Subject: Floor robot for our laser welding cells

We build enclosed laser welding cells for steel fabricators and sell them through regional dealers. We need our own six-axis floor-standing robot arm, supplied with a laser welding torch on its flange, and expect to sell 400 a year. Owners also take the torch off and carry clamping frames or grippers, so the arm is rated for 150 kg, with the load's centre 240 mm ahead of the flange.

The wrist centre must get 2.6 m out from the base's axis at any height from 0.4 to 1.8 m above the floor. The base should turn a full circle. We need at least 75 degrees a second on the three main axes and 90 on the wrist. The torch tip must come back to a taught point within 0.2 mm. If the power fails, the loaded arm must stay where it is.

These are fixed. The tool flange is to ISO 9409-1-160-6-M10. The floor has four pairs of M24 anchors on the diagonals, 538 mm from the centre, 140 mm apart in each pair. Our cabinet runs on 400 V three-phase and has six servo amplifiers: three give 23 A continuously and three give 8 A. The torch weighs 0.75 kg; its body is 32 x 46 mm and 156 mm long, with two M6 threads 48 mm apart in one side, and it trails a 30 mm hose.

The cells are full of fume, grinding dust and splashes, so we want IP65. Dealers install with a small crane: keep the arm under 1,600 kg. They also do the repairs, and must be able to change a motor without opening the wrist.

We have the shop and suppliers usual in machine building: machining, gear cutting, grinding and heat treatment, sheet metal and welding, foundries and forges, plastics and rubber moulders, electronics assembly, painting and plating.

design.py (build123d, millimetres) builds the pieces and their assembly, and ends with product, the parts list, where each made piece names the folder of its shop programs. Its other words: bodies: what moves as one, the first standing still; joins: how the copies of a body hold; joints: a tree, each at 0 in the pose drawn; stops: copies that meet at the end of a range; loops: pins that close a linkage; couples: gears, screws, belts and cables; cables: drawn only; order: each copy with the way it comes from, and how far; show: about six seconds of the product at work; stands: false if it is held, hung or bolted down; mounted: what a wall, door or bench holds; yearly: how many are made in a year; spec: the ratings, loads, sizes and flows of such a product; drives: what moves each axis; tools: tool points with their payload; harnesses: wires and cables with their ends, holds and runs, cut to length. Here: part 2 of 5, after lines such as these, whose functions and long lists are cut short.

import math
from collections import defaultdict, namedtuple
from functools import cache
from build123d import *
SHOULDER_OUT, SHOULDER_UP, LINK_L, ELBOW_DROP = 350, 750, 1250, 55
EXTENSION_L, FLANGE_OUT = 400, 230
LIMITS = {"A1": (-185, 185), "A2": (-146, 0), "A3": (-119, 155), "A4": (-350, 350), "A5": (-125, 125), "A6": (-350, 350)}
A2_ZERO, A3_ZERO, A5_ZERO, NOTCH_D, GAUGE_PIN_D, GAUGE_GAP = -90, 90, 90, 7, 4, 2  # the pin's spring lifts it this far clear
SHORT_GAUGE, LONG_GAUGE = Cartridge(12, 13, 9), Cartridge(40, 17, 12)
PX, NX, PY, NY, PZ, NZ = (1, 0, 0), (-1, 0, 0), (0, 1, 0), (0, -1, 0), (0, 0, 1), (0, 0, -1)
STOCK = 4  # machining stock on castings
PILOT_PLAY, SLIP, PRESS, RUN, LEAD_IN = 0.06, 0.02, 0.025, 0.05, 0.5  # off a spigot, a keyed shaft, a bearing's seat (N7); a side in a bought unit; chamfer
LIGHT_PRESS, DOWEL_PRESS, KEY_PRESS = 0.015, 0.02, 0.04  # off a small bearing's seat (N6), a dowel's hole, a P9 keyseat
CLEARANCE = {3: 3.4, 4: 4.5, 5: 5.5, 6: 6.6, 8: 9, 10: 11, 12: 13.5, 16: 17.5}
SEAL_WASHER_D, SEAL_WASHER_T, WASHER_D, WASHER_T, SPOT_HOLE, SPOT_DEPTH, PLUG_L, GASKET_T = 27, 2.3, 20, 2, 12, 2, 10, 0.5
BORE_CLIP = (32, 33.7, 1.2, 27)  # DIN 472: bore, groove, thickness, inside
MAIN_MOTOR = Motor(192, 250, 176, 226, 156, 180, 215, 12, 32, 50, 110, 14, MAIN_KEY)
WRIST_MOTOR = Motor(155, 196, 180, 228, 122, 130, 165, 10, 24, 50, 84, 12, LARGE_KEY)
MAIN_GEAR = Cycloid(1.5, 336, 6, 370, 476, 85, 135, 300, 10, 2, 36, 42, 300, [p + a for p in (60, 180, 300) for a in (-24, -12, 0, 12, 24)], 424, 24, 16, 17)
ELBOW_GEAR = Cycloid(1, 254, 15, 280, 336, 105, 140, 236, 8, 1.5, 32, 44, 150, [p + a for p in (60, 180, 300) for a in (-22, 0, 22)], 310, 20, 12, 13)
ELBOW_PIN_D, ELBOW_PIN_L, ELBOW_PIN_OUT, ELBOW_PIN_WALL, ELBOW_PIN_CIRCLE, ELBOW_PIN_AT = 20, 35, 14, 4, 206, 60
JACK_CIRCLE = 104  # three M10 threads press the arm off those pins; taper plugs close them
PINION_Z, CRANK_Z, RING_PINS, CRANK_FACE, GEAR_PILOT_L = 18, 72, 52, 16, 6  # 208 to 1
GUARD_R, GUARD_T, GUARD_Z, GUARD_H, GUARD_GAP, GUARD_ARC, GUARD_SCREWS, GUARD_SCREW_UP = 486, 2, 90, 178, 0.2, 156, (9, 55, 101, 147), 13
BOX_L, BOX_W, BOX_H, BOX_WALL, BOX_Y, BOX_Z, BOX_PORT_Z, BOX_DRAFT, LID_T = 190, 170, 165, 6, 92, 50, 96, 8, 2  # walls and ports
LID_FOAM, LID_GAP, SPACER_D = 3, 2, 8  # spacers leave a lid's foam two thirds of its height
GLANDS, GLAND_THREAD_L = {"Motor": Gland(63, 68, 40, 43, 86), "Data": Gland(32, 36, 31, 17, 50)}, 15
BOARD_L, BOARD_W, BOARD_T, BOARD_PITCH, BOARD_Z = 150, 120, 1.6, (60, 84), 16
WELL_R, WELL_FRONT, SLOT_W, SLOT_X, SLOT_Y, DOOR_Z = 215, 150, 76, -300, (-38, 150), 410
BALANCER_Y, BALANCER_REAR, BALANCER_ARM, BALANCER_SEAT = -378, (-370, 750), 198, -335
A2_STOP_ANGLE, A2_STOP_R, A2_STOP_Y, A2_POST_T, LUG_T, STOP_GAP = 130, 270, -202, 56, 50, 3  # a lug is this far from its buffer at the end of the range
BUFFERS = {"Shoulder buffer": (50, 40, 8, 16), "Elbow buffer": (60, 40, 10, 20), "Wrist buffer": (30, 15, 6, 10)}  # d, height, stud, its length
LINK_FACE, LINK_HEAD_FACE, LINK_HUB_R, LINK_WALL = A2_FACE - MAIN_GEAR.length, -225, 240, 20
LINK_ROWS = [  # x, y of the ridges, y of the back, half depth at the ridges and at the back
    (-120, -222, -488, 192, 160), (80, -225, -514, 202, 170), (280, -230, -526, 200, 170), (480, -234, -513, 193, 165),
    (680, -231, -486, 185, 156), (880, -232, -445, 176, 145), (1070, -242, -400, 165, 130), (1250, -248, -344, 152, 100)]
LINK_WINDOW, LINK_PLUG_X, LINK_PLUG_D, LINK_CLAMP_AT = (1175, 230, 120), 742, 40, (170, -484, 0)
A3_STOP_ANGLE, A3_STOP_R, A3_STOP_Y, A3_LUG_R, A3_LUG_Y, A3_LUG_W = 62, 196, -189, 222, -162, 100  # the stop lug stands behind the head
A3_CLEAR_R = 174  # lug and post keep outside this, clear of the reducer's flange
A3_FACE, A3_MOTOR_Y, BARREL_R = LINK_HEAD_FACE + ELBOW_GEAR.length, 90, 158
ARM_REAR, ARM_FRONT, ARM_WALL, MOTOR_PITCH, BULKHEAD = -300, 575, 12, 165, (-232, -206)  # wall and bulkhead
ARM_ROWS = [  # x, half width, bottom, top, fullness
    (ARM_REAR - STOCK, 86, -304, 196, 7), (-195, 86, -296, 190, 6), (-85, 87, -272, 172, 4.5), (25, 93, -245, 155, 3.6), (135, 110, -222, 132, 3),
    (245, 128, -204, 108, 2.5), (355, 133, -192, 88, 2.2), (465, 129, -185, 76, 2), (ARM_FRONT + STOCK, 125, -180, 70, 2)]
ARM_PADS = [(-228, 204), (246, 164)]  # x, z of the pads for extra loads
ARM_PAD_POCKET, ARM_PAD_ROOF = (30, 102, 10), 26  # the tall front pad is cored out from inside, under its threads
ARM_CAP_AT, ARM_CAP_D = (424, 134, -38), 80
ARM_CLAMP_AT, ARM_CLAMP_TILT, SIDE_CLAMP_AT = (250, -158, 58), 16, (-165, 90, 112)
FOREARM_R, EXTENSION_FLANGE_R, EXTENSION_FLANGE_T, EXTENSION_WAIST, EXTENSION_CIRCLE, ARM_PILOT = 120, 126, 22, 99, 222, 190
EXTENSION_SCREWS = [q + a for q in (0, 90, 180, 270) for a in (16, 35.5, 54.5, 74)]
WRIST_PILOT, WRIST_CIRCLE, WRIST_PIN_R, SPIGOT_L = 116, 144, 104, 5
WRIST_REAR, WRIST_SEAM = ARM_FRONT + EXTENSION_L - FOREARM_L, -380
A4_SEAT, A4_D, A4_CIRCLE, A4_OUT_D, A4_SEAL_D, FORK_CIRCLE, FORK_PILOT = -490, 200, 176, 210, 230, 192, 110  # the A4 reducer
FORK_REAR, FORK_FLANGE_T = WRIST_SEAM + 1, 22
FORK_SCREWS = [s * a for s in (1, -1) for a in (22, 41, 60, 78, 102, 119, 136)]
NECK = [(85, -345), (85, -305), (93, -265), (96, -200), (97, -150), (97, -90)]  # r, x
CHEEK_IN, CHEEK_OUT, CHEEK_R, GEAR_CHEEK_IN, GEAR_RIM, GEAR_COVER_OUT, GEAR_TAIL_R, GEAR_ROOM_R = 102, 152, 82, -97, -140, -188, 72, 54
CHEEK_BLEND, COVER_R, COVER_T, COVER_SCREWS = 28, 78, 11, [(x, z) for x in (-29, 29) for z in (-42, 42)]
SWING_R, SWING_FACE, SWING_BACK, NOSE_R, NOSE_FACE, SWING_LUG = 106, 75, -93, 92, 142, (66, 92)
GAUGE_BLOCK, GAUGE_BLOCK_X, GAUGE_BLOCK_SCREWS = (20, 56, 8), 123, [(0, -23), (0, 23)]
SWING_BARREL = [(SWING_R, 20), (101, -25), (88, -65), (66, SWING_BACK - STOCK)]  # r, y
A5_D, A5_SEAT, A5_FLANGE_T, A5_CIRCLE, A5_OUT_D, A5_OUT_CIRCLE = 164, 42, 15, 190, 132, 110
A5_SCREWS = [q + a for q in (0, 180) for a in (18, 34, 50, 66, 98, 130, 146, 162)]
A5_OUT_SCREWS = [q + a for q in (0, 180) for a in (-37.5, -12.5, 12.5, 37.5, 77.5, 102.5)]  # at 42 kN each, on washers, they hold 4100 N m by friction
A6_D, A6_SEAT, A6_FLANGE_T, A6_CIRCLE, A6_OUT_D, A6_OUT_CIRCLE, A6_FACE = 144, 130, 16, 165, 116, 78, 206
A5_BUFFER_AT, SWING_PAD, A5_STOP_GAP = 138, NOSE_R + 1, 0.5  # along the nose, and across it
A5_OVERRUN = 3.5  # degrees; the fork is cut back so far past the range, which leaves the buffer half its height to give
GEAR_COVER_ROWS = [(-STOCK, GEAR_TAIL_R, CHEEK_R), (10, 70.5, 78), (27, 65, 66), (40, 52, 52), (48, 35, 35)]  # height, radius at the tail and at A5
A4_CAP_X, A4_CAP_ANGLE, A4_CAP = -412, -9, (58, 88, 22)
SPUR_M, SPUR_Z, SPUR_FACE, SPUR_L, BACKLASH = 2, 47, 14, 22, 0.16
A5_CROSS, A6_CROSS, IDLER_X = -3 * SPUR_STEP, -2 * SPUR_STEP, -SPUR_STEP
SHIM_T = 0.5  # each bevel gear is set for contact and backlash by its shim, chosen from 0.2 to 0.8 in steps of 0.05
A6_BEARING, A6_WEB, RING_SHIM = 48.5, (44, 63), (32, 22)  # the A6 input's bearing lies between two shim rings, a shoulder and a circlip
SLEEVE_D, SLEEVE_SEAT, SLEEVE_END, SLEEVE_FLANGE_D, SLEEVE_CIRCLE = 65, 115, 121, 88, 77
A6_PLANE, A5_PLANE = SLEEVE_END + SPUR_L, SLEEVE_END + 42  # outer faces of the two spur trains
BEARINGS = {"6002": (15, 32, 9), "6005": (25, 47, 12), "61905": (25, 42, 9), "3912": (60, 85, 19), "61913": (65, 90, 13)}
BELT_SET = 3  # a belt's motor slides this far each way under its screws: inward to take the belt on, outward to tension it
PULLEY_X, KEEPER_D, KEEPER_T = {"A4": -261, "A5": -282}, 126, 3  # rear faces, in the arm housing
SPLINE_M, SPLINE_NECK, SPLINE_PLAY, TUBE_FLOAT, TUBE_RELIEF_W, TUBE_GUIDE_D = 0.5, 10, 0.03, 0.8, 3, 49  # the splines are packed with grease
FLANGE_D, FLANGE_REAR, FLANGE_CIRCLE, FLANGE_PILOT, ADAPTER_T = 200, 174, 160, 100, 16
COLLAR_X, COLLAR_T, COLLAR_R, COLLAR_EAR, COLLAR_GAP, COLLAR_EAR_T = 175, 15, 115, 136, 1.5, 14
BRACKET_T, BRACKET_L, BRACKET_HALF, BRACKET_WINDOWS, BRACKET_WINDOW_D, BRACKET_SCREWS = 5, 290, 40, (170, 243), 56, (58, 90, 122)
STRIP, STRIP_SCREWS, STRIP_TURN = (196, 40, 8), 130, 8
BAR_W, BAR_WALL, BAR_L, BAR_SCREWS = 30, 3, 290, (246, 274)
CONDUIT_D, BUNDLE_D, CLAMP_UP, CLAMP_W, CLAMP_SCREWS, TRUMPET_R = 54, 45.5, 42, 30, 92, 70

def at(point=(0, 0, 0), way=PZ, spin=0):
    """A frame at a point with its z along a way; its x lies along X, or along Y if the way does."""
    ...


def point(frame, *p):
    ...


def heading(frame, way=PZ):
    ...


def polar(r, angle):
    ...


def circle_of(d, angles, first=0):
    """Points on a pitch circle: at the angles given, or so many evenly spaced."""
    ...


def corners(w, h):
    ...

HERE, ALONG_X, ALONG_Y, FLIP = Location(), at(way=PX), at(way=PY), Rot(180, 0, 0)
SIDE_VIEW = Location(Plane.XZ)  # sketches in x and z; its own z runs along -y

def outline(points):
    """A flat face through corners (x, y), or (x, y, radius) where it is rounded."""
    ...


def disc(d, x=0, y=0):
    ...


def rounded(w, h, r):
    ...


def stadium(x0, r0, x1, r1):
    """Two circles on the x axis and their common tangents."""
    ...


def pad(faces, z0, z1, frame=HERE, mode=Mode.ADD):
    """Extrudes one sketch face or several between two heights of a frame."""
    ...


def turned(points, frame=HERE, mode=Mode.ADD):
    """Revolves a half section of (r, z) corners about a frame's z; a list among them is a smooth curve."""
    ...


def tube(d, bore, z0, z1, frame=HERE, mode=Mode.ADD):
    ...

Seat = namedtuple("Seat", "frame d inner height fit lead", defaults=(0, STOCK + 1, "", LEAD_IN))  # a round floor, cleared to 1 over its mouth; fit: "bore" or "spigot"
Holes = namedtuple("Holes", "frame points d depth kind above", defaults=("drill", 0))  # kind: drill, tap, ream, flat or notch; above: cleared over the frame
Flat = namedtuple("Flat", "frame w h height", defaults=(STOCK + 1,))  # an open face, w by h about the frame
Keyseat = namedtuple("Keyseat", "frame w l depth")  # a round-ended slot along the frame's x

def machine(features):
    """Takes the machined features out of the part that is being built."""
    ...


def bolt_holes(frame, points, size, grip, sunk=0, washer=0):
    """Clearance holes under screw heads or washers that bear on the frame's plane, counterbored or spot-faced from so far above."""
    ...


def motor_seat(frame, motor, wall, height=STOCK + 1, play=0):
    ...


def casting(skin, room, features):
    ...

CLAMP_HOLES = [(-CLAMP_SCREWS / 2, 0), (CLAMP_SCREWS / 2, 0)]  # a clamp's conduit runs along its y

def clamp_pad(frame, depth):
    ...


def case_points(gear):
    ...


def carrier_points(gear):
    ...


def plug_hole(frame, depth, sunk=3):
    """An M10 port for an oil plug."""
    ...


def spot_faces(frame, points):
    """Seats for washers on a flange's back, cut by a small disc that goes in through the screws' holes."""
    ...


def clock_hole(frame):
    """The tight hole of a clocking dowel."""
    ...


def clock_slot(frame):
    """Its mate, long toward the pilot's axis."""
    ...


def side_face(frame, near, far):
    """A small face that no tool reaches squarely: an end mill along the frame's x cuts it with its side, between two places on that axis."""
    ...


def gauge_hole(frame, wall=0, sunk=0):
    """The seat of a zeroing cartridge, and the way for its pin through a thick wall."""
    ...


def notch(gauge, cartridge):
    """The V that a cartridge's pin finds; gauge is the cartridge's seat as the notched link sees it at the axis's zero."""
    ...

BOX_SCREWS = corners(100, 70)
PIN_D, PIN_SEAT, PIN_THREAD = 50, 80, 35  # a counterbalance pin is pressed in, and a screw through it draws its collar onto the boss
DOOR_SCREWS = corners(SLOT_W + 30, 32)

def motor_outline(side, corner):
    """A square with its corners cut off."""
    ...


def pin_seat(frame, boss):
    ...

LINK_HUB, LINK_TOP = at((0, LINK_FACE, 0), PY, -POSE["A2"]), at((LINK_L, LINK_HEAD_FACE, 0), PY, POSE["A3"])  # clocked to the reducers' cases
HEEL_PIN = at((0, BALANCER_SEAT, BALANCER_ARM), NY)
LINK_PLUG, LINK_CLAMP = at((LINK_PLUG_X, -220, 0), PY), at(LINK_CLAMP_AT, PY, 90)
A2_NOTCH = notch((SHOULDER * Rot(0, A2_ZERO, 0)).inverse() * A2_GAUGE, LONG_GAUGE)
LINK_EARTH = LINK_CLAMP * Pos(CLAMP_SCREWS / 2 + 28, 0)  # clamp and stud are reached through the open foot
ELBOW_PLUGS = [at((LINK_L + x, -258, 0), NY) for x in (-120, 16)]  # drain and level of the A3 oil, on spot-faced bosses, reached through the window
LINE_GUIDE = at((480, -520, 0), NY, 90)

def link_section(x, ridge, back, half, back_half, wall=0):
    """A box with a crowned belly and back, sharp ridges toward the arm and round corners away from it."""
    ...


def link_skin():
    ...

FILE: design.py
@cache
def link_room():
    x, length, width = LINK_WINDOW
    with BuildPart() as room:
        loft([link_section(row[0] + 4 * (row[0] < 0), *row[1:], LINK_WALL) for row in LINK_ROWS])
        turned([(0, LINK_FACE - 34), (170, LINK_FACE - 34), (192, LINK_FACE - 52), (LINK_HUB_R - 22, LINK_FACE - 58), (LINK_HUB_R - 26, BALANCER_SEAT + 26), (0, BALANCER_SEAT + 26)], ALONG_Y)
        turned([(0, -254), (122, -254), (138, -290), (104, -328), (0, -348)], Pos(LINK_L, 0, 0) * ALONG_Y)
        turned([(0, STOCK + 1), (48, STOCK + 1), (48, -PIN_SEAT - 10), (22, -PIN_SEAT - PIN_THREAD - 26), (0, -PIN_SEAT - PIN_THREAD - 26)], HEEL_PIN, Mode.SUBTRACT)
        pad(disc(PIN_D - 2 * STOCK), 1 - PIN_SEAT, STOCK + 1, HEEL_PIN)
        tube(360, ELBOW_GEAR.outer - 36, -40, 10, LINK_TOP, Mode.SUBTRACT)
        for plug in ELBOW_PLUGS:
            turned([(0, -12), (23, -12), (16, STOCK), (0, STOCK)], plug, Mode.SUBTRACT)
        pad(stadium(x - (length - width) / 2, width / 2, x + (length - width) / 2, width / 2), -420, -290, ALONG_Y)
        pad(rounded(CLAMP_SCREWS + 56, CLAMP_W + 6, 10), -30, 0, LINK_CLAMP * Pos(15, 0), Mode.SUBTRACT)
        for seat, gear in ((LINK_HUB, MAIN_GEAR), (LINK_TOP, ELBOW_GEAR)):  # oil rooms behind the reducers
            turned([(0, -GEAR_PILOT_L - 3), (gear.body / 2 - 7, -GEAR_PILOT_L - 3), (gear.body / 2 - STOCK, STOCK + 1), (0, STOCK + 1)], seat)
    return room.part


def case_seat(frame, gear, d, height=STOCK + 1):
    return [Seat(frame, d, gear.body - 10, height), Seat(frame * Pos(0, 0, -GEAR_PILOT_L - 1), gear.body, gear.body - 24, GEAR_PILOT_L + 2, "bore"), Holes(frame, case_points(gear), gear.screw, 2.25 * gear.screw, "tap")]


LINK_CUTS = [
    *case_seat(LINK_HUB, MAIN_GEAR, 2 * LINK_HUB_R + 8), *case_seat(LINK_TOP, ELBOW_GEAR, ELBOW_GEAR.flange + 8), *pin_seat(HEEL_PIN, 80),
    Holes(LINK_PLUG, [(0, 0)], 50, 0, "flat", 6), Holes(LINK_PLUG, [(0, 0)], LINK_PLUG_D, 24, "flat"), clock_slot(LINK_TOP * Pos(ELBOW_GEAR.outer / 2, 0)), side_face(A2_NOTCH.frame, 14, -14), A2_NOTCH,
    *[Holes(LINK_EARTH * FLIP * Pos(0, 0, 12), [(0, 0)], *hole) for hole in ((6, 14, "tap"), (10, 0, "flat", 26))],
    *bolt_holes(LINK_CLAMP * FLIP * Pos(0, 0, 24), CLAMP_HOLES, 8, 24, 16), Holes(LINE_GUIDE, [(-26, 0), (26, 0)], 6, 14, "tap"), *[cut for plug in ELBOW_PLUGS for cut in plug_hole(plug, 26, STOCK + 4)]]


def make_link_arm():
    return casting(link_skin(), link_room(), LINK_CUTS)


# ================================================================ arm housing
FOREARM = at((0, 0, -ELBOW_DROP), PX)
A3_GEAR, A3_MOTOR = at((0, A3_FACE, 0), NY), at((0, A3_MOTOR_Y, 0), PY)
A3_WALL = 28
PINION_BEARING, PINION_SEAL, PINION_TRACK_D, PINION_SEAL_D = -28, -47, 45, 65  # the A3 pinion's bearing runs in the oil, and passes through its seal
PINION_WASHER = (14, 8.7, 1)  # under the head of its screw, it closes the pinion's bore against the dry arm
A3_GAUGE = Rot(0, -45, 0) * at((ELBOW_GEAR.body / 2 + GAUGE_GAP + SHORT_GAUGE.reach, -172, 0), PX)  # in the barrel, over a notch in the reducer's case
WRIST_MOTORS = {axis: at((ARM_REAR, 0, -ELBOW_DROP + k * MOTOR_PITCH), NX) for axis, k in (("A4", 1), ("A6", 0), ("A5", -1))}
A3_BUFFERS = [Rot(0, -limit - A3_STOP_ANGLE, 0) * at((A3_STOP_R, A3_STOP_Y, side * (A3_LUG_W / 2 + STOP_GAP + BUFFERS["Elbow buffer"][1])), (0, 0, -side)) for limit, side in zip(LIMITS["A3"], (-1, 1))]
A3_POST = Rot(0, 180 - sum(LIMITS["A3"]) / 2 - A3_STOP_ANGLE, 0) * at((190, 0, 0), NY)  # one hollow post carries both buffers, back to back
ARM_CAP, ARM_BRACKET, SIDE_CLAMP = at(ARM_CAP_AT, PY), Pos(ARM_CLAMP_AT) * Rot(0, 90 - ARM_CLAMP_TILT, 0), at(SIDE_CLAMP_AT, PY, 50)
CLAMP_SET = Pos(-12, 0) * Rot(0, 0, 12)  # the conduit rises over the arm
ARM_CLAMP = ARM_BRACKET * CLAMP_SET
ARM_PLUG = at((248, 92, 66), (0, *polar(1, 42)))  # the arm is dry: this port is for its leak test
ARM_BOSSES = [at(p, PY) for p in ((35, 78, -182), (-100, 80, -192))]  # for fittings on the flank
KEEPER_POINTS, STUB_BEARING = circle_of(114, 3, 30), BULKHEAD[0] + 2
BELT_PORTS = [at((PULLEY_X["A4"] + 2, -86.2, -ELBOW_DROP + s * MOTOR_PITCH / 2), NY) for s in (1, -1)]  # each belt is led onto its pulley and its tension is measured through one
TUBE_GUIDE = FOREARM * Pos(0, 0, ARM_FRONT - 22)  # a web that holds the drive tubes up while the wrist is fitted
ELBOW_PINS, JACK_POINTS = circle_of(ELBOW_PIN_CIRCLE, 3, ELBOW_PIN_AT), circle_of(JACK_CIRCLE, 3, 60)
ARM_TIE = at((335, 84, 70), (0.15, 0.6, 0.8))  # a boss for a cable tie's mount


def oval(x, half, z0, z1, n, wall=0):
    """A full oval across x, of four curves; n is 2 for an ellipse and more as it grows square."""
    pull, mid, half, high = min((8 * 2 ** (-1 / n) - 4) / 3, 1), (z0 + z1) / 2, half - wall, (z1 - z0) / 2 - wall
    ring = [Vector(x, y * half, mid + z * high) for y, z in ((0, -1), (1, -1), (1, 0), (1, 1), (0, 1), (-1, 1), (-1, 0), (-1, -1), (0, -1))]
    return Face(Wire([Edge.make_bezier(a, a + (b - a) * pull, c + (b - c) * pull, c) for a, b, c in (ring[k:k + 3] for k in (0, 2, 4, 6))]))


@cache
def arm_skin():
    skirt, edge = A3_FACE - ELBOW_GEAR.flange_at + 3, BUFFERS["Elbow buffer"][0] / 2
    with BuildPart() as post:
        a, b = [[point(seat, (r - A3_STOP_R) * math.copysign(1, Vector(heading(seat, PX)).dot(seat.position)), 0, 0)[::2] for r in (142, A3_STOP_R + edge + 6)] for seat in A3_BUFFERS]
        roots = [point(A3_POST, -75, s * 58, 0)[::2] for s in (-1, 1)]
        pad(outline([(*a[0], 12), (*a[1], 12), (*b[1], 12), (*b[0], 12), *roots]), 20, 230, SIDE_VIEW)
        far, inner = A3_STOP_Y - edge, A3_CLEAR_R + 12
        revolve(outline([(150, -30), (226, -30), (250, -120), (250, far), (inner, far, 3), (inner, skirt + 4, 8), (150, skirt + 4)]), Axis.Y, mode=Mode.INTERSECT)
    with BuildPart() as skin:
        loft([oval(*row) for row in ARM_ROWS])
        turned([(0, -20), (BARREL_R - 14, -20), [(BARREL_R + 4, -70), (BARREL_R + 3, -100), (BARREL_R + 1, -128), (BARREL_R, -150)], (BARREL_R - 1, skirt - STOCK), (0, skirt - STOCK)], ALONG_Y)
        pad(motor_outline(MAIN_MOTOR.side + 14, MAIN_MOTOR.corner + 2), -45, STOCK, A3_MOTOR)
        turned([(0, STOCK), (MAIN_MOTOR.corner / 2 - 2, STOCK), (MAIN_MOTOR.corner / 2, 26), (0, 26)], A3_MOTOR, Mode.SUBTRACT)  # the motor's seat is cast sunk into the flank
        for x, z in ARM_PADS:
            extrude(at((x, 0, z), NZ) * rounded(52, 124, 14), 75, taper=-7)
        add(post.part)
        turned([(0, -8), (16, -8), (9, 0), (0, 0)], ARM_TIE)
        pad(outline([(-70, -46, 10), (54, -46, 10), (66, 90), (-42, 130), (-70, 30, 30)]), -24, 0, ARM_BRACKET)
        clamp_pad(SIDE_CLAMP, 30)
        turned([(0, -30), (60, -30), (52, 2), (0, 2)], ARM_CAP)
        loft([Pos(x, 0, 58) * ALONG_X * rounded(w, h, 9) for x, w, h in ((485, 30, 20), (530, 58, 48), (ARM_FRONT - 3, 62, 42))])  # boss on the top, in line with the extension's top rib
        pad(rounded(70, 34, 12), 20, 104, at((372, 0, -150), PY))
    return skin.part


@cache
def arm_room():
    with BuildPart() as room:
        loft([oval(*row, ARM_WALL) for row in ARM_ROWS])
        wall = outline(corners(400, 700))
        for x0, x1 in ((ARM_REAR - 10, ARM_REAR + 18), BULKHEAD, (ARM_FRONT - 34, ARM_FRONT + 10)):
            pad(wall, x0, x1, FOREARM, Mode.SUBTRACT)
        turned([(0, 0), (120, 0), (134, -70), (0, -70)], ALONG_Y)
        floor = -A3_WALL - 2
        turned([(0, PINION_SEAL), (41, PINION_SEAL), (44, floor), (BARREL_R - 22, floor), (BARREL_R + 20, 30), (0, 30)], A3_GEAR, Mode.SUBTRACT)  # the wall under the carrier's screws
        pad(motor_outline(MAIN_MOTOR.side + 60, MAIN_MOTOR.corner + 34), -30, 60, A3_MOTOR, Mode.SUBTRACT)
        pad(disc(MAIN_MOTOR.corner + 32), -12, 60, A3_MOTOR, Mode.SUBTRACT)
        pad(disc(MAIN_MOTOR.pilot - 2 * STOCK), -40, 40, A3_MOTOR)
        pad(outline([(-22, -8, 8), (26, -54, 12), (26, 54, 12), (-22, 8, 8)]), 50, 166, A3_POST)
        x, z = ARM_PADS[1]
        extrude(at((x, 0, z - ARM_PAD_ROOF), NZ) * rounded(*ARM_PAD_POCKET), 75, taper=-7)
        for seat in WRIST_MOTORS.values():
            pad(disc(WRIST_MOTOR.pilot - 2 * STOCK), -25, STOCK + 1, seat)
        for boss in ARM_BOSSES:
            pad(disc(26), -26, 10, boss, Mode.SUBTRACT)
        pad(disc(74), BULKHEAD[0] - 5, BULKHEAD[1] + 5, FOREARM)
        pad(disc(ARM_PILOT - 2 * STOCK), ARM_FRONT - 40, ARM_FRONT + STOCK + 1, FOREARM)
        pad((outline(corners(TUBE_GUIDE_D + 20, ARM_PILOT)) - disc(TUBE_GUIDE_D - 2 * STOCK)).face(), -ARM_WALL, 0, TUBE_GUIDE, Mode.SUBTRACT)
        turned([(0, STOCK), *steps([(ELBOW_GEAR.carrier - 2 * STOCK, STOCK, ELBOW_GEAR.pilot), (ELBOW_GEAR.body + 8, ELBOW_GEAR.pilot, ELBOW_GEAR.flange_at + 2)]), (0, ELBOW_GEAR.flange_at + 2)], A3_GEAR)
    return room.part


PINION_LEAD_IN = Seat(A3_GEAR * Pos(0, 0, PINION_SEAL + 18) * FLIP, BEARINGS["61905"][1], 0, 3, "bore", 1)
ARM_CUTS = [
    Seat(A3_GEAR * Pos(0, 0, ELBOW_GEAR.flange_at - 3), ELBOW_GEAR.flange + 8, ELBOW_GEAR.body), Seat(A3_GEAR, ELBOW_GEAR.carrier - 20, 0, STOCK + 2), Seat(A3_GEAR, ELBOW_GEAR.carrier, ELBOW_GEAR.carrier - 36, ELBOW_GEAR.pilot + 1, "bore"),
    Holes(A3_GEAR, [(0, 0)], BEARINGS["61905"][1], 1 - PINION_SEAL, "ream"), Holes(A3_GEAR, circle_of(53, 3), 5, A3_WALL + 9), Holes(A3_GEAR, JACK_POINTS, 10, A3_WALL + 5, "tap"),
    *[Seat(A3_GEAR * Pos(0, 0, PINION_SEAL + depth) * FLIP, d, 0, height, fit) for d, depth, height, fit in ((PINION_SEAL_D, 8, 9, "bore"), (PINION_SEAL_D - 5, 16, 17, ""))], PINION_LEAD_IN,
    *motor_seat(A3_MOTOR, MAIN_MOTOR, 31, 26), *bolt_holes(A3_GEAR * FLIP * Pos(0, 0, A3_WALL), carrier_points(ELBOW_GEAR), 16, A3_WALL, 3, SEAL_WASHER_D),
    Flat(WRIST_MOTORS["A6"], 190, 520), *[cut for axis, seat in WRIST_MOTORS.items() for cut in motor_seat(seat, WRIST_MOTOR, 19, play=2 * BELT_SET * (axis in PULLEY_X))[1:]],
    Seat(FOREARM * Pos(0, 0, STUB_BEARING) * FLIP, KEEPER_D + 2, 60, 3), Seat(FOREARM * Pos(0, 0, STUB_BEARING + BEARINGS["3912"][2]) * FLIP, BEARINGS["3912"][1], 60, BEARINGS["3912"][2] + 1, "bore"),
    Holes(FOREARM * Pos(0, 0, STUB_BEARING) * FLIP, KEEPER_POINTS, 5, 14, "tap"), Seat(TUBE_GUIDE * Pos(0, 0, -ARM_WALL - 1), TUBE_GUIDE_D, 0, ARM_WALL + 2),
    *[Holes(port, [(0, 0)], LINK_PLUG_D, ARM_WALL + 3) for port in BELT_PORTS],
    Holes(A3_GEAR, ELBOW_PINS, ELBOW_PIN_D, ELBOW_PIN_L - ELBOW_PIN_OUT + 0.5, "ream"), *gauge_hole(A3_GAUGE, sunk=6),
    Holes(ARM_TIE, [(0, 0)], 6, 8, "tap"), clock_slot(FOREARM * Pos(EXTENSION_CIRCLE / 2, 0, ARM_FRONT)),
    Seat(FOREARM * Pos(0, 0, ARM_FRONT), 270, ARM_PILOT - 14), Seat(FOREARM * Pos(0, 0, ARM_FRONT - SPIGOT_L - 2), ARM_PILOT, ARM_PILOT - 24, 8, "bore"),
    Holes(FOREARM * Pos(0, 0, ARM_FRONT), circle_of(EXTENSION_CIRCLE, EXTENSION_SCREWS), 10, 25, "tap"),
    Seat(ARM_CAP, 112, 0, 6), Seat(ARM_CAP * Pos(0, 0, -26), ARM_CAP_D, 0, 27),
    *[Holes(at((x, 0, z)), [(0, -42), (0, 42)], 10, 16, "tap") for x, z in ARM_PADS], Holes(at((372, 104, -150), PY), [(-20, 0), (20, 0)], 10, 12, "tap"),
    *[cut for boss in ARM_BOSSES for cut in (Holes(boss, [(0, 0)], 26, 0, "flat", 12), Holes(boss, [(0, 0)], 12, 14, "tap"))],
    *[Holes(clamp, CLAMP_HOLES, 8, 16, "tap") for clamp in (ARM_CLAMP, SIDE_CLAMP)], *plug_hole(ARM_PLUG, 20, 8), *[Holes(seat, [(0, 0)], 10, 23, "tap", 1) for seat in A3_BUFFERS]]


def make_arm_housing():
    return casting(arm_skin(), arm_room(), ARM_CUTS)


# ================================================================ arm extension, along z from its rear face
@cache
def extension_skin():
    t, r = EXTENSION_FLANGE_T, EXTENSION_FLANGE_R
    with BuildPart() as skin:
        turned([(0, -SPIGOT_L - STOCK), (ARM_PILOT / 2 + STOCK, -SPIGOT_L - STOCK), (ARM_PILOT / 2 + STOCK, -STOCK), (r, -STOCK), (r - 1, t), (EXTENSION_WAIST, t),
                [(EXTENSION_WAIST, 74), (EXTENSION_WAIST + 9, 88), (FOREARM_R - 3, 100), (FOREARM_R, 116)], (FOREARM_R, EXTENSION_L - 2), (FOREARM_R - 6, EXTENSION_L + STOCK), (0, EXTENSION_L + STOCK)])
        for a in (0, 90, 180, 270):
            pad(outline([(90, t - 2), (r - 2, t - 2), (FOREARM_R - 1, 112), (90, 112)]), -9, 9, Rot(0, 0, a) * SIDE_VIEW)
    return skin.part


@cache
def extension_room():
    r, seat = FOREARM_R - ARM_WALL, EXTENSION_L - EXTENSION_FLANGE_T - 2
    with BuildPart() as room:
        turned([(0, -10), (85, -10), (85, 82), (r, 122), (r, seat - 12), (r - 12, seat), (WRIST_PILOT / 2 - STOCK, seat), (WRIST_PILOT / 2 - STOCK, EXTENSION_L + 5), (0, EXTENSION_L + 5)])
    return room.part


EXTENSION_INSIDE = at((0, 0, EXTENSION_L - EXTENSION_FLANGE_T), NZ)
EXTENSION_BACK_FACE = Seat(EXTENSION_INSIDE, WRIST_CIRCLE + 22, 76, 3)
EXTENSION_SPOTS = spot_faces(Pos(0, 0, EXTENSION_FLANGE_T - SPOT_DEPTH), circle_of(EXTENSION_CIRCLE, EXTENSION_SCREWS))
EXTENSION_PIN, WRIST_PIN = at((EXTENSION_CIRCLE / 2, 0, 0), NZ), at((WRIST_PIN_R, 0, WRIST_REAR), NZ)
EXTENSION_CUTS = [
    Seat(at((0, 0, -SPIGOT_L), NZ), ARM_PILOT + 14, 164), Seat(at(way=NZ), 262, ARM_PILOT - 2 * PILOT_PLAY, SPIGOT_L + 1, "spigot"), EXTENSION_BACK_FACE,
    Holes(at(way=NZ), circle_of(EXTENSION_CIRCLE, EXTENSION_SCREWS), SPOT_HOLE, EXTENSION_FLANGE_T + 1), EXTENSION_SPOTS,
    Seat(at((0, 0, EXTENSION_L)), 250, 100), Seat(at((0, 0, EXTENSION_L - EXTENSION_FLANGE_T - 3)), WRIST_PILOT, WRIST_PILOT - 24, EXTENSION_FLANGE_T + 4, "bore"),
    Holes(at((0, 0, EXTENSION_L)), circle_of(WRIST_CIRCLE, 16), 11, EXTENSION_FLANGE_T + 3), clock_hole(EXTENSION_PIN), clock_slot(at((WRIST_PIN_R, 0, EXTENSION_L)))]


def make_arm_extension():
    return casting(extension_skin(), extension_room(), EXTENSION_CUTS)


# ================================================================ wrist housing, along z, which counts from the wrist centre
A4_CAP_SEAT = Rot(0, 0, A4_CAP_ANGLE) * at((FOREARM_R, 0, A4_CAP_X), PX)
A4_GAUGE = Rot(0, 0, A4_CAP_ANGLE) * at((A4_OUT_D / 2 + GAUGE_GAP + SHORT_GAUGE.reach, 0, A4_CAP_X + 16), PX)  # over the rim of the reducer's output
WRIST_PLUGS = [at((0, s * (FOREARM_R - 4), -464), (0, s, 0)) for s in (1, -1)]
A4_SCREW_SEAT = at((0, 0, WRIST_REAR + 13), NZ)
OIL_GALLERY = 6  # a cored ring round the A4 reducer joins the two plugs


@cache
def wrist_housing_skin():
    rear, r = WRIST_REAR - STOCK, WRIST_PILOT / 2 + STOCK
    with BuildPart() as skin:
        turned([(0, rear - SPIGOT_L), (r, rear - SPIGOT_L), (r + 1, rear), (FOREARM_R - 6, rear), (FOREARM_R, WRIST_REAR + 2), (FOREARM_R, WRIST_SEAM + STOCK), (0, WRIST_SEAM + STOCK)])
    return skin.part


@cache
def wrist_housing_room():
    r = A4_D / 2
    with BuildPart() as room:
        turned([(0, WRIST_REAR - 10), (32, WRIST_REAR - 10), (32, A4_SEAT + STOCK), (r - STOCK, A4_SEAT + STOCK), (r - STOCK, A4_SEAT + 18),
                (r + OIL_GALLERY, A4_SEAT + 22), (r + OIL_GALLERY, A4_SEAT + 40), (r + 2, A4_SEAT + 46), (r + 2, WRIST_SEAM - 27), (r + 8, WRIST_SEAM - 25), (r + 9, WRIST_SEAM + 5), (0, WRIST_SEAM + 5)])
    return room.part


WRIST_HOUSING_CUTS = [
    Seat(at((0, 0, WRIST_REAR - SPIGOT_L), NZ), WRIST_PILOT + 16, 56), Seat(at((0, 0, WRIST_REAR), NZ), 250, WRIST_PILOT - PILOT_PLAY, SPIGOT_L + 1, "spigot"),
    Holes(at((0, 0, WRIST_REAR), NZ), circle_of(WRIST_CIRCLE, 16), 10, 24, "tap"), *bolt_holes(A4_SCREW_SEAT, circle_of(A4_CIRCLE, 16, 11.25), 10, 22 + STOCK, 14, WASHER_D), clock_hole(WRIST_PIN),
    Seat(at((0, 0, WRIST_SEAM)), 250, 210), Seat(at((0, 0, WRIST_SEAM - 11)), A4_SEAL_D, A4_SEAL_D - 24, 12, "bore"), Seat(at((0, 0, A4_SEAT)), A4_D, 56, 25, "bore", 0), Seat(at((0, 0, A4_SEAT - 9)), 72, 48, 10, "bore"),
    Holes(A4_CAP_SEAT, [(0, 0)], 6, 11, "tap"), *gauge_hole(A4_GAUGE, sunk=2), *[cut for plug in WRIST_PLUGS for cut in plug_hole(plug, 20, 5)]]


def make_wrist_housing():
    return casting(wrist_housing_skin(), wrist_housing_room(), WRIST_HOUSING_CUTS)


# ================================================================ fork
def apex(x, way=NY):
    """The frame of a bevel shaft: at the pair's apex, z toward its bearings."""
    return at((x, 0, 0), way)


SLEEVE_POINTS = circle_of(SLEEVE_CIRCLE, 4, 45)
A5_BUFFERS = [Rot(0, limit, 0) * at((A5_BUFFER_AT, 0, -side * (SWING_PAD + A5_STOP_GAP + BUFFERS["Wrist buffer"][1])), (0, 0, side)) for limit, side in zip(LIMITS["A5"], (-1, 1))]
GEAR_FACE, CHEEK_TOP = at((0, GEAR_RIM + GASKET_T, 0), NY), at((0, CHEEK_OUT, 0), PY)
IDLER_SEAT, IDLER_FLANGE_D, IDLER_POINTS = apex(IDLER_X) * Pos(0, 0, SLEEVE_SEAT), 60, circle_of(48, 4, 45)

GEAR_COVER_SCREWS = [(67, 0), (A5_CROSS - 63, 0)] + [(x, s * z) for s in (1, -1) for x, z in ((30, 60), (-60, 65.5), (-150, 64.5), (-235, 63.5), (-306, 58.5))]
GEAR_COVER_PINS = [(-15, 68), (-195, -63)]
NECK_CAP, THROAT_CAP = at((A5_CROSS, 80, 0), PY), at((A6_CROSS + 41, 0, 0), PX)
CHEEK_GRIP, PULL_DOWEL_L = 25, 55
A5_RELIEFS = [limit + side * A5_OVERRUN for limit, side in zip(LIMITS["A5"], (-1, 1))]
A5_GAUGE = Rot(0, A5_ZERO, 0) * at((CHEEK_R + 14, SWING_BACK - GAUGE_GAP - SHORT_GAUGE.reach, 0), NY)  # in an ear on the gear cheek, over a pad on the swing housing


@cache
def fork_skin():
    front = FORK_REAR + FORK_FLANGE_T
    spigot = A5_CROSS - SLEEVE_SEAT + SHIM_T - STOCK
    with BuildPart() as cheek:  # the flat cheek that carries the A5 reducer
        pad(Face(Wire([Edge.make_three_point_arc((0, -CHEEK_R), (CHEEK_R, 0), (0, CHEEK_R)), *Wire.make_polygon([(0, CHEEK_R), (-260, CHEEK_R), (-260, -CHEEK_R), (0, -CHEEK_R)], close=False).edges()])), -10, 200, ALONG_Y)
        pad(outline([(100, -10), (100, CHEEK_OUT - 1), (-146, CHEEK_OUT - 1, 45), (-190, 70, 60), (-240, -10)]), -100, 100, mode=Mode.INTERSECT)
        fillet([e for e in cheek.edges() if e.center().Y > 0 and (abs(e.center().Z) > CHEEK_R - 1 and e.center().X < -1 or e.center().X > 1)], 14)
    with BuildPart() as skin:
        turned([(0, spigot), (FORK_PILOT / 2 + STOCK, spigot), (FORK_PILOT / 2 + STOCK, FORK_REAR - STOCK), (FOREARM_R - 1, FORK_REAR - STOCK), (FOREARM_R - 1, FORK_REAR + 6), (FOREARM_R - 11, front), (NECK[0][0], front), NECK[1:], (0, NECK[-1][1])], ALONG_X * Rot(0, 0, 180))
        add(cheek.part)
        fillet([e for e in skin.edges(Select.NEW) if e.center().X < NECK[-1][1] - 1], CHEEK_BLEND)
        pad(disc(2 * COVER_R + 4), CHEEK_IN + 10, CHEEK_OUT + STOCK, ALONG_Y)
        loft([at((0, y, 0), NY) * stadium(A5_CROSS, GEAR_TAIL_R - inset, 0, CHEEK_R - inset) for y, inset in ((-30, 22), (-75, 12), (-105, 2), (GEAR_RIM + GASKET_T - STOCK, 0))])
        for a, half in ((0, 18), (90, 7), (270, 7)):  # ribs between the screws
            pad(outline([(front - 2, 70), (front - 2, FOREARM_R - 13), (front + 14, FOREARM_R - 18, 20), (front + 56, 84), (front + 56, 70)]), -half, half, Rot(a, 0, 0))
        turned([(0, -20), [(56, -20), (44, -5), (39, 9)], (0, 9)], NECK_CAP)
        throat = [(200, 200), (200, -200), polar(300, A5_RELIEFS[0]), (0, 0), polar(300, A5_RELIEFS[1])]
        pad([outline(throat), disc(2 * SWING_R + 10)], GEAR_CHEEK_IN, CHEEK_IN + 2, ALONG_Y, Mode.SUBTRACT)
        for limit, seat in zip(A5_RELIEFS, A5_BUFFERS):  # room for the nose and the tool flange at both ends of their swing
            pad(disc(2 * NOSE_R + 6), 0, 300, Rot(0, limit, 0) * ALONG_X, Mode.SUBTRACT)
            pad(disc(FLANGE_D + 10), FLANGE_REAR - 4, 300, Rot(0, limit, 0) * ALONG_X, Mode.SUBTRACT)
            turned([(0, 0), (16, 0), (29, 20), (0, 20)], seat, Mode.SUBTRACT)
            pad(rounded(90, 2 * SWING_LUG[0] + 6, 10), 60, NOSE_FACE + 4, Rot(0, limit, 0) * ALONG_X * Pos(CHEEK_IN - 44, 0), Mode.SUBTRACT)
            pad(rounded(30, GAUGE_BLOCK[1] + 8, 4), SWING_R - 6, GAUGE_BLOCK_X + 9, Rot(0, limit, 0) * ALONG_X * Pos(CHEEK_IN - 10, 0), Mode.SUBTRACT)  # and for the gauge block's screws
        pad(disc(A5_OUT_D), CHEEK_IN - 3, CHEEK_IN + 6, ALONG_Y)
        pad(stadium(-28, 20, 0, 11), A5_GAUGE.position.Y - GEAR_CHEEK_IN, 2.5, A5_GAUGE)
    return skin.part


@cache
def fork_room():
    core = SLEEVE_D / 2 - STOCK
    web = A6_CROSS - A6_WEB[0]
    with BuildPart() as room:
        turned([(0, A5_CROSS - 120), (core, A5_CROSS - 120), (core, A5_CROSS - 50), (50, A5_CROSS - 46), (60, A5_CROSS - 30), (60, A5_CROSS + 24), (50, A5_CROSS + 36), (0, A5_CROSS + 36)], ALONG_X)
        turned([(0, A6_WEB[0]), (30, A6_WEB[0]), (20, A6_WEB[1]), (0, A6_WEB[1])], apex(A6_CROSS, NX), Mode.SUBTRACT)
        turned([(0, web), (48, web), (56, web + 10), (56, A6_CROSS), (38, A6_CROSS + 28), (core, A6_CROSS + 35), (core, -100), (0, -100)], ALONG_X)
        pad([Pos(0, s * 55) * rounded(44, 40, 8) for s in (1, -1)], A6_CROSS - 8, -140, ALONG_X, Mode.SUBTRACT)  # metal under the buffers
        pad([disc(2 * core, x) for x in (A5_CROSS, A6_CROSS)], 0, SLEEVE_SEAT, apex(0))
        pad(disc(2 * core), 90, SLEEVE_SEAT, apex(0))
        pad(disc(2 * core), -40, 20, NECK_CAP)
        pad(outline([(-200, 40), (-160, 44), (-141, 44, 6), (-130, 66, 20), (-126, 132, 5), (-140, 132, 5), (-176, 56), (-200, 56)]), -29, 29)  # the cheek's root is hollow
        pad(stadium(A5_CROSS, GEAR_ROOM_R, 0, GEAR_ROOM_R), SLEEVE_SEAT + 2, 160, apex(0))
        pad([disc(2 * core, x) for x in (A5_CROSS, A6_CROSS, 0)], SLEEVE_SEAT - 1, SLEEVE_SEAT + 3, apex(0))
    return room.part


def sleeve_seat(frame, depth, height=3.5):
    face = frame * Pos(0, 0, SLEEVE_SEAT - SHIM_T)
    return [Seat(face, SLEEVE_FLANGE_D + 3, SLEEVE_D - 14, height), Seat(face * Pos(0, 0, -depth), SLEEVE_D, SLEEVE_D - 24, depth + 1, "bore"), Holes(face, SLEEVE_POINTS, 5, 12, "tap")]


CHEEK_FLANK = Flat(at((0, CHEEK_IN, 0), NY), A5_OUT_D + 4, A5_OUT_D + 4)
FORK_SPOTS = spot_faces(ALONG_X * Pos(0, 0, FORK_REAR + FORK_FLANGE_T - SPOT_DEPTH), circle_of(FORK_CIRCLE, FORK_SCREWS))
A6_CLIP_GROOVE = Seat(apex(A6_CROSS, NX) * Pos(0, 0, A6_BEARING - SHIM_T - BORE_CLIP[2] - 0.1), BORE_CLIP[1], 0, BORE_CLIP[2] + 0.1)
FORK_CUTS = [
    Seat(at((A5_CROSS - SLEEVE_SEAT + SHIM_T, 0, 0), NX), FORK_PILOT + 14, 50), *sleeve_seat(apex(A5_CROSS, NX), 70)[1:], Seat(at((FORK_REAR, 0, 0), NX), 250, FORK_PILOT - PILOT_PLAY, 19 - SHIM_T, "spigot"),
    Holes(at((FORK_REAR, 0, 0), NX), circle_of(FORK_CIRCLE, FORK_SCREWS), SPOT_HOLE, FORK_FLANGE_T + 1), FORK_SPOTS, clock_slot(at((FORK_REAR, FORK_CIRCLE / 2, 0), NX)), *gauge_hole(A5_GAUGE, sunk=4),
    Flat(GEAR_FACE * Pos(A5_CROSS / 2 + 5, 0), 440, 176), *sleeve_seat(apex(A5_CROSS), 84), *sleeve_seat(apex(A6_CROSS), 92), *sleeve_seat(apex(0), 19),
    Seat(IDLER_SEAT, IDLER_FLANGE_D + 3, 0, 3), Holes(IDLER_SEAT, [(0, 0)], 20, 11, "ream"), Holes(IDLER_SEAT, IDLER_POINTS, 5, 12, "tap"),
    Holes(apex(A5_CROSS + 43) * Pos(0, 0, SLEEVE_SEAT + 2), [(0, -38), (0, 38)], 20, 104, "flat", 1),  # oil ways to both bevel pairs
    Holes(GEAR_FACE, GEAR_COVER_SCREWS, 5, 12, "tap"), Holes(GEAR_FACE, GEAR_COVER_PINS, 6 - DOWEL_PRESS, 10, "ream"),
    Seat(CHEEK_TOP, 2 * COVER_R + 6), *bolt_holes(at((0, CHEEK_IN + CHEEK_GRIP, 0), PY), circle_of(A5_OUT_CIRCLE, A5_OUT_SCREWS), 10, CHEEK_GRIP + 3, CHEEK_OUT - CHEEK_IN - CHEEK_GRIP, WASHER_D),
    Holes(CHEEK_TOP, COVER_SCREWS, 5, 12, "tap"), Holes(CHEEK_TOP, [(0, 0)], 10 - DOWEL_PRESS, CHEEK_OUT - CHEEK_IN + 4, "ream"), CHEEK_FLANK,
    Seat(NECK_CAP, SLEEVE_D, SLEEVE_D - 24, 16, "bore", 0), Seat(THROAT_CAP * Pos(0, 0, -13), SLEEVE_D, SLEEVE_D - 24, 57, "bore", 0),
    *[Holes(at((A6_CROSS - A6_WEB[0], 0, 0), PX), [(0, 0)], d, to - A6_WEB[0], kind) for d, to, kind in ((32 - PRESS, A6_BEARING + 9 + SHIM_T, "ream"), (26, A6_WEB[1] + 1, "flat"))], A6_CLIP_GROOVE,
    *[Holes(seat, [(0, 0)], 6, 12, "tap") for seat in A5_BUFFERS]]


def make_wrist_fork():
    return casting(fork_skin(), fork_room(), FORK_CUTS)


# ================================================================ gear cover; z rises from its joint face
COVER_H, GEAR_COVER_GRIP = GEAR_RIM - GEAR_COVER_OUT, 21
COVER_BEARING = A5_PLANE + SPUR_L - SPUR_FACE + GEAR_RIM
COVER_PLUGS = [at((x, z, COVER_H - 1.5)) for x, z in ((A5_CROSS - 10, -16), (-60, 20))]


@cache
def gear_cover_skin():
    with BuildPart() as skin:
        loft([Pos(0, 0, z) * stadium(A5_CROSS, tail, 0, head) for z, tail, head in GEAR_COVER_ROWS])
    return skin.part


@cache
def gear_cover_room():
    with BuildPart() as room:
        extrude(Pos(0, 0, -STOCK - 1) * stadium(A5_CROSS, GEAR_ROOM_R, 0, GEAR_ROOM_R + 2), COVER_H - 6, dir=PZ, taper=3)
        fillet(room.edges().group_by(Axis.Z)[-1], 15)
        turned([(0, COVER_BEARING + 1), (23, COVER_BEARING + 1), (26, COVER_H), (0, COVER_H)], mode=Mode.SUBTRACT)
    return room.part


COVER_PINS = [Location(Plane(Vector(*p), Vector(*GEAR_COVER_PINS[0]) - Vector(*GEAR_COVER_PINS[1]), NZ)) for p in GEAR_COVER_PINS]  # a hole, and a slot that points at it
GEAR_COVER_CUTS = [Flat(at((A5_CROSS / 2 + 5, 0, 0), NZ), 440, 176), Holes(at((0, 0, COVER_BEARING + 1), NZ), [(0, 0)], 32, 8.2, "ream"), Holes(at((0, 0, COVER_BEARING + 1), NZ), [(0, 0)], 26, 12, "flat"),
                   Holes(COVER_PINS[0], [(0, 0)], 6, 8, "ream"), Keyseat(COVER_PINS[1], 6, 7, 8), *bolt_holes(at((0, 0, GEAR_COVER_GRIP)), GEAR_COVER_SCREWS, 5, GEAR_COVER_GRIP, COVER_H - GEAR_COVER_GRIP),
                   *[cut for plug in COVER_PLUGS for cut in plug_hole(plug, 0)[:2]]]


def make_gear_cover():
    return casting(gear_cover_skin(), gear_cover_room(), GEAR_COVER_CUTS)


# ================================================================ swing housing
SWING_TOP, NOSE = at((0, SWING_FACE, 0), PY), at((NOSE_FACE, 0, 0), PX)
GAUGE_BLOCK_SEAT, A5_NOTCH = at((GAUGE_BLOCK_X, SWING_LUG[1], 0), PY), notch(Rot(0, -A5_ZERO, 0) * A5_GAUGE, SHORT_GAUGE)
A6_GAUGE = GAUGE_BLOCK_SEAT * Pos(0, 0, GAUGE_BLOCK[2])  # its pin reaches a rim on the back of the A6 reducer's output
SWING_PLUG = at((-SWING_R + 5, 0, 0), NX)


@cache
def swing_skin():
    half, top = SWING_LUG
    with BuildPart() as skin:
        turned([(0, SWING_FACE + STOCK), (SWING_R, SWING_FACE + STOCK), SWING_BARREL, (0, SWING_BACK - STOCK)], ALONG_Y * Rot(0, 0, 180))
        turned([(0, 10), [(70, 10), (82, 60), (NOSE_R - 2, 105), (NOSE_R, NOSE_FACE + STOCK)], (0, NOSE_FACE + STOCK)], ALONG_X)
        pad(outline([(20, half), (top + 2, half, 8), (top + 2, -half, 8), (20, -half)]), 70, NOSE_FACE - 3, ALONG_X)
        turned([(0, -12), (14, -12), (9, STOCK), (0, STOCK)], A5_NOTCH.frame)
        for side in (1, -1):  # stop pads
            extrude(at((118, 0, side * SWING_PAD), (0, 0, -side)) * rounded(90, 34, 12), 22, taper=-15)
        pad(disc(3 * NOSE_R), NOSE_FACE + STOCK, NOSE_FACE + 40, ALONG_X, Mode.SUBTRACT)
    return skin.part


@cache
def swing_room():
    with BuildPart() as room:
        turned([(0, 100), (A5_D / 2 - STOCK, 100), (A5_D / 2 - STOCK, A5_SEAT - 2), (62, A5_SEAT - 2), (66, 0), (56, -48), (36, -60), (36, -100), (0, -100)], ALONG_Y * Rot(0, 0, 180))
        pad(disc(SLEEVE_D + 18), 46, 100, ALONG_X * Pos(-2, 0), Mode.SUBTRACT)
        turned([(0, 0), (SLEEVE_D / 2 - STOCK, 0), (SLEEVE_D / 2 - STOCK, SLEEVE_SEAT + 2), (A6_OUT_D / 2 + 3, SLEEVE_SEAT + 2), (A6_OUT_D / 2 + 4, A6_SEAT - 2), (A6_D / 2 - STOCK, A6_SEAT - 2), (A6_D / 2 - STOCK, 150), (0, 150)], ALONG_X)
    return room.part


SWING_CUTS = [
    Seat(SWING_TOP, 2 * SWING_R + 4, A5_D - 14, 20), Seat(at((0, A5_SEAT - 1, 0), PY), A5_D, A5_D - 24, SWING_FACE - A5_SEAT + 2, "bore"), Holes(SWING_TOP, circle_of(A5_CIRCLE, A5_SCREWS), 8, 18, "tap"),
    Seat(at((0, SWING_BACK, 0), NY), 150, 66), Seat(at((0, SWING_BACK + 24, 0), NY), 90 - PRESS, 66, 25, "bore"),
    Seat(NOSE, 2 * NOSE_R + 10, A6_D - 14), Seat(at((A6_SEAT - 1, 0, 0), PX), A6_D, A6_D - 24, NOSE_FACE - A6_SEAT + 2, "bore"), Holes(NOSE, circle_of(A6_CIRCLE, 16, 11.25), 8, 17, "tap"),
    Holes(at((A6_SEAT - 1, 0, 0), PX), [(0, -55), (0, 55)], 10, 98),  # oil ways to the A6 reducer
    *sleeve_seat(apex(0, PX), 70), *plug_hole(SWING_PLUG, 40, 6), Seat(A5_NOTCH.frame, 30), A5_NOTCH,
    Flat(GAUGE_BLOCK_SEAT * Pos(-16, 0), 78, 2 * SWING_LUG[0] + 4, 3), Holes(GAUGE_BLOCK_SEAT, GAUGE_BLOCK_SCREWS, 5, 10, "tap"), Holes(GAUGE_BLOCK_SEAT, [(0, 0)], GAUGE_PIN_D + 1, 33)]


def make_swing_housing():
    return casting(swing_skin(), swing_room(), SWING_CUTS)


# ================================================================ boxes; x runs back from the base's wall
BOX_FRONT, BOX_REAR, BOX_TOP = at((0, 0, BOX_PORT_Z), NX), at((BOX_L, 0, BOX_PORT_Z), PX), at((BOX_L / 2, 0, BOX_H))
LID_SCREWS = corners(BOX_L - 20, BOX_W - 20)
BOARD_SEAT, BOARD_SCREWS = at((BOX_L / 2, 0, BOARD_Z)), [(k * BOARD_PITCH[0], s * BOARD_PITCH[1] / 2) for k in (-1, 0, 1) for s in (-1, 1)]
POWER_SCREWS, POWER_WINDOW = corners(130, 32), (35, 108)  # a bulkhead housing of size 24 B
DATA_SCREWS, DATA_WINDOW = corners(22.6, 22.6), 20  # an M23 socket with a 28 mm flange


@cache
def box_skin():
    with BuildPart() as skin:
        loft([Pos(BOX_L / 2, 0, z) * rounded(BOX_L + STOCK, w, 12) for z, w in ((0, BOX_W - BOX_DRAFT), (BOX_H + STOCK, BOX_W))], ruled=True)
        fillet(skin.edges().group_by(Axis.Z)[0], 8)
    return skin.part


@cache
def box_room():
    with BuildPart() as room:
        loft([Pos(BOX_L / 2, 0, z) * outline(corners(BOX_L - 2 * BOX_WALL - 4, w - 2 * BOX_WALL)) for z, w in ((BOX_WALL, BOX_W - BOX_DRAFT), (BOX_H + STOCK + 1, BOX_W))], ruled=True)
        pad([Pos(*p) * rounded(16, 15, 6) for p in LID_SCREWS], -BOX_H, 10, BOX_TOP, Mode.SUBTRACT)
        pad([disc(10, *p) for p in BOARD_SCREWS], -BOARD_Z, 2, BOARD_SEAT, Mode.SUBTRACT)
    return room.part


BOX_CUTS = [Flat(BOX_TOP, BOX_L + 10, BOX_W + 10), Holes(BOX_TOP, LID_SCREWS, 5, 12, "tap"), *[Flat(at((x, 0, BOX_H / 2), way), BOX_W + 4, BOX_H + 12, 3) for x, way in ((0, NX), (BOX_L, PX))],
            Holes(BOX_FRONT, BOX_SCREWS, 6.6, BOX_WALL + 3)]


def gland_hole(kind):
    return Seat(BOX_FRONT * Pos(0, 0, -BOX_WALL - 3), GLANDS[kind].thread + 0.4, 0, BOX_WALL + 4)


def window(frame, w, l, depth):
    """A rectangular opening with 4 mm corners: a wide slot, then a narrow one along each side."""
    return [Keyseat(frame, w - 1, l - 1, depth)] + [Keyseat(frame * Rot(0, 0, a) * Pos(0, across / 2 - 4), 8, along, depth) for a, across, along in ((0, w, l), (90, l, w), (180, w, l), (270, l, w))]


POWER_BOX_CUTS = BOX_CUTS + [*window(BOX_REAR, *POWER_WINDOW, BOX_WALL + 3), Holes(BOX_REAR, POWER_SCREWS, 4, BOX_WALL + 4, "tap"), gland_hole("Motor")]
RESOLVER_BOX_CUTS = BOX_CUTS + [Holes(BOX_REAR, [(0, 0)], DATA_WINDOW, BOX_WALL + 3, "flat"), Holes(BOX_REAR, DATA_SCREWS, 3, BOX_WALL + 4, "tap"), gland_hole("Data"),
                                Holes(BOARD_SEAT, BOARD_SCREWS, 14, 0, "flat", 3), Holes(BOARD_SEAT, BOARD_SCREWS, 3, 8, "tap")]


def make_connector_box():
    return casting(box_skin(), box_room(), POWER_BOX_CUTS)


def make_resolver_box():
    return casting(box_skin(), box_room(), RESOLVER_BOX_CUTS)


def make_resolver_board():
    with BuildPart() as board:
        pad(rounded(BOARD_L, BOARD_W, 3), 0, BOARD_T)
        pad([disc(3.2, *p) for p in BOARD_SCREWS], 0, BOARD_T, mode=Mode.SUBTRACT)
    return board.part


# ================================================================ sheet and plate
def plate(face, thickness, holes=(), features=()):
    with BuildPart() as part:
        pad(face, 0, thickness)
        if holes:
            pad(list(holes), 0, thickness, mode=Mode.SUBTRACT)
        if features:
            machine(features)
    return part.part


def screw_holes(size, points):
    return [disc(CLEARANCE[size], *p) for p in points]


Band = namedtuple("Band", "r t h arc holes hole hole_z")
GUARD = Band(GUARD_R, GUARD_T, GUARD_H, GUARD_ARC, GUARD_SCREWS, stadium(-2, 3.5, 2, 3.5), GUARD_SCREW_UP)  # slots take up the cast rim's girth
BAND_FROM = MAIN_GEAR.pilot + 3
BAND = Band(MAIN_GEAR.flange / 2 + 0.1, 2, 92, 359.6, (60, 180, 300), disc(7.5), 84)  # hides the A2 reducer's screws


def rolled(band):
    with BuildPart() as part:
        with BuildSketch(Plane.XZ), Locations((band.r, 0)):
            Rectangle(band.t, band.h, align=Align.MIN)
        revolve(axis=Axis.Z, revolution_arc=band.arc)
        for a in band.holes:
            pad(band.hole, -5, 5, at((*polar(band.r, a), band.hole_z), (*polar(1, a), 0)), Mode.SUBTRACT)
    return part.part


def make_cable_guard():
    return rolled(GUARD)


def make_shoulder_band():
    return rolled(BAND)


def make_box_lid():
    return plate(rounded(BOX_L - 1, BOX_W, 12), LID_T, screw_holes(5, LID_SCREWS))


LID_GASKET = [(*p, 12) for p in corners(BOX_L - 1, BOX_W)]
LID_GASKET_HOLE = [(sx * x, sy * y, 6) for sx, sy in corners(2, 2) for x, y in [(BOX_L / 2 - 9, BOX_W / 2 - 29), (BOX_L / 2 - 30, BOX_W / 2 - 8)][::round(sx * sy)]]
GEAR_GASKET, GEAR_GASKET_HOLE = [[(head, head, head - 4), (A5_CROSS - tail, tail, tail - 2), (A5_CROSS - tail, -tail, tail - 2), (head, -head, head - 4)] for tail, head in ((GEAR_TAIL_R - 2, CHEEK_R - 4), (GEAR_ROOM_R - 1, GEAR_ROOM_R - 1))]


def make_lid_gasket():
    return plate(outline(LID_GASKET), LID_FOAM, [outline(LID_GASKET_HOLE), *[disc(SPACER_D + 0.5, *p) for p in LID_SCREWS]])


def make_gear_gasket():
    return plate(outline(GEAR_GASKET), GASKET_T, [outline(GEAR_GASKET_HOLE), *screw_holes(5, GEAR_COVER_SCREWS), *screw_holes(6, GEAR_COVER_PINS)])


def make_bearing_keeper():
    return plate(disc(KEEPER_D), KEEPER_T, [disc(72), *screw_holes(5, KEEPER_POINTS)])


def make_sleeve_shim():
    return plate(disc(SLEEVE_FLANGE_D), SHIM_T, [disc(SLEEVE_D + 0.4), *screw_holes(5, SLEEVE_POINTS)])


SLOT_COVER_W, SLOT_COVER_TOP, SLOT_COVER_BEND, SLOT_COVER_ANGLE, SLOT_COVER_LEG, SHEET_T = SLOT_W + 52, 44, -28, 76, 48, 2


def make_slot_cover():
    inner, outer = [[Vector(SLOT_COVER_BEND, 2 * SHEET_T) + Vector(*polar(r, -90 - a)) for a in (0, SLOT_COVER_ANGLE / 2, SLOT_COVER_ANGLE)] for r in (SHEET_T, 2 * SHEET_T)]
    leg = Vector(*polar(SLOT_COVER_LEG, 180 - SLOT_COVER_ANGLE))
    with BuildPart() as cover:
        with BuildSketch(Plane.YZ):
            with BuildLine():
                ThreePointArc(*inner)
                ThreePointArc(*outer)
                Polyline(inner[0], (SLOT_COVER_TOP, SHEET_T), (SLOT_COVER_TOP, 0), outer[0])
                Polyline(inner[2], inner[2] + leg, outer[2] + leg, outer[2])
            make_face()
        extrude(amount=SLOT_COVER_W / 2, both=True)
        pad(screw_holes(6, DOOR_SCREWS), 0, SHEET_T, mode=Mode.SUBTRACT)
    return cover.part


CLAMP_PLATE_T = 4


def make_clamp_plate():
    return plate(CLAMP_SET.inverse() * outline([(-70, -56, 6), (-38, -56, 4), (-26, -44, 4), (56, -44, 6), (56, 40, 6), (-70, 40, 6)]), CLAMP_PLATE_T, screw_holes(8, CLAMP_HOLES))


COLLAR_POINTS = circle_of(FLANGE_D / 2 + COLLAR_R + 1, BRACKET_SCREWS)


def make_cable_bracket():
    first, r = BRACKET_SCREWS[0] - 8, COLLAR_R + 4
    side = [polar(90, first), (*polar(r, first), 4), (BRACKET_HALF, 136, 70), (BRACKET_HALF, BRACKET_L, 8)]
    face = outline(side + [(-x, *rest) for x, *rest in side[::-1]]) - disc(FLANGE_D + 1)
    return plate(face.face(), BRACKET_T, [*[disc(BRACKET_WINDOW_D, 0, y) for y in BRACKET_WINDOWS], *screw_holes(6, COLLAR_POINTS)])


COLLAR_SCREW = at((COLLAR_EAR - 11, COLLAR_GAP + COLLAR_EAR_T, COLLAR_T / 2), PY)
COLLAR_CUTS = [Holes(at((0, 0, COLLAR_T)), COLLAR_POINTS, 6, COLLAR_T + 2, "tap"), Holes(COLLAR_SCREW, [(0, 0)], 6.6, COLLAR_EAR_T + 1), Holes(COLLAR_SCREW, [(22 - 2 * COLLAR_EAR, 0)], 6, COLLAR_EAR_T + 2, "tap")]


def make_collar_half():
    with BuildPart() as half:
        with BuildSketch():
            Circle(COLLAR_R)
            Rectangle(2 * COLLAR_EAR, 2 * (COLLAR_GAP + COLLAR_EAR_T))
            Circle(FLANGE_D / 2, mode=Mode.SUBTRACT)
            with Locations((0, COLLAR_GAP)):
                Rectangle(300, 150, align=(Align.CENTER, Align.MIN), mode=Mode.INTERSECT)
        extrude(amount=COLLAR_T)
        machine(COLLAR_CUTS)
    return half.part


STRIP_POINTS = [(0, -STRIP_SCREWS / 2), (0, STRIP_SCREWS / 2)]
BAR_SIDE = at((BAR_W / 2, 0, 0), PX)
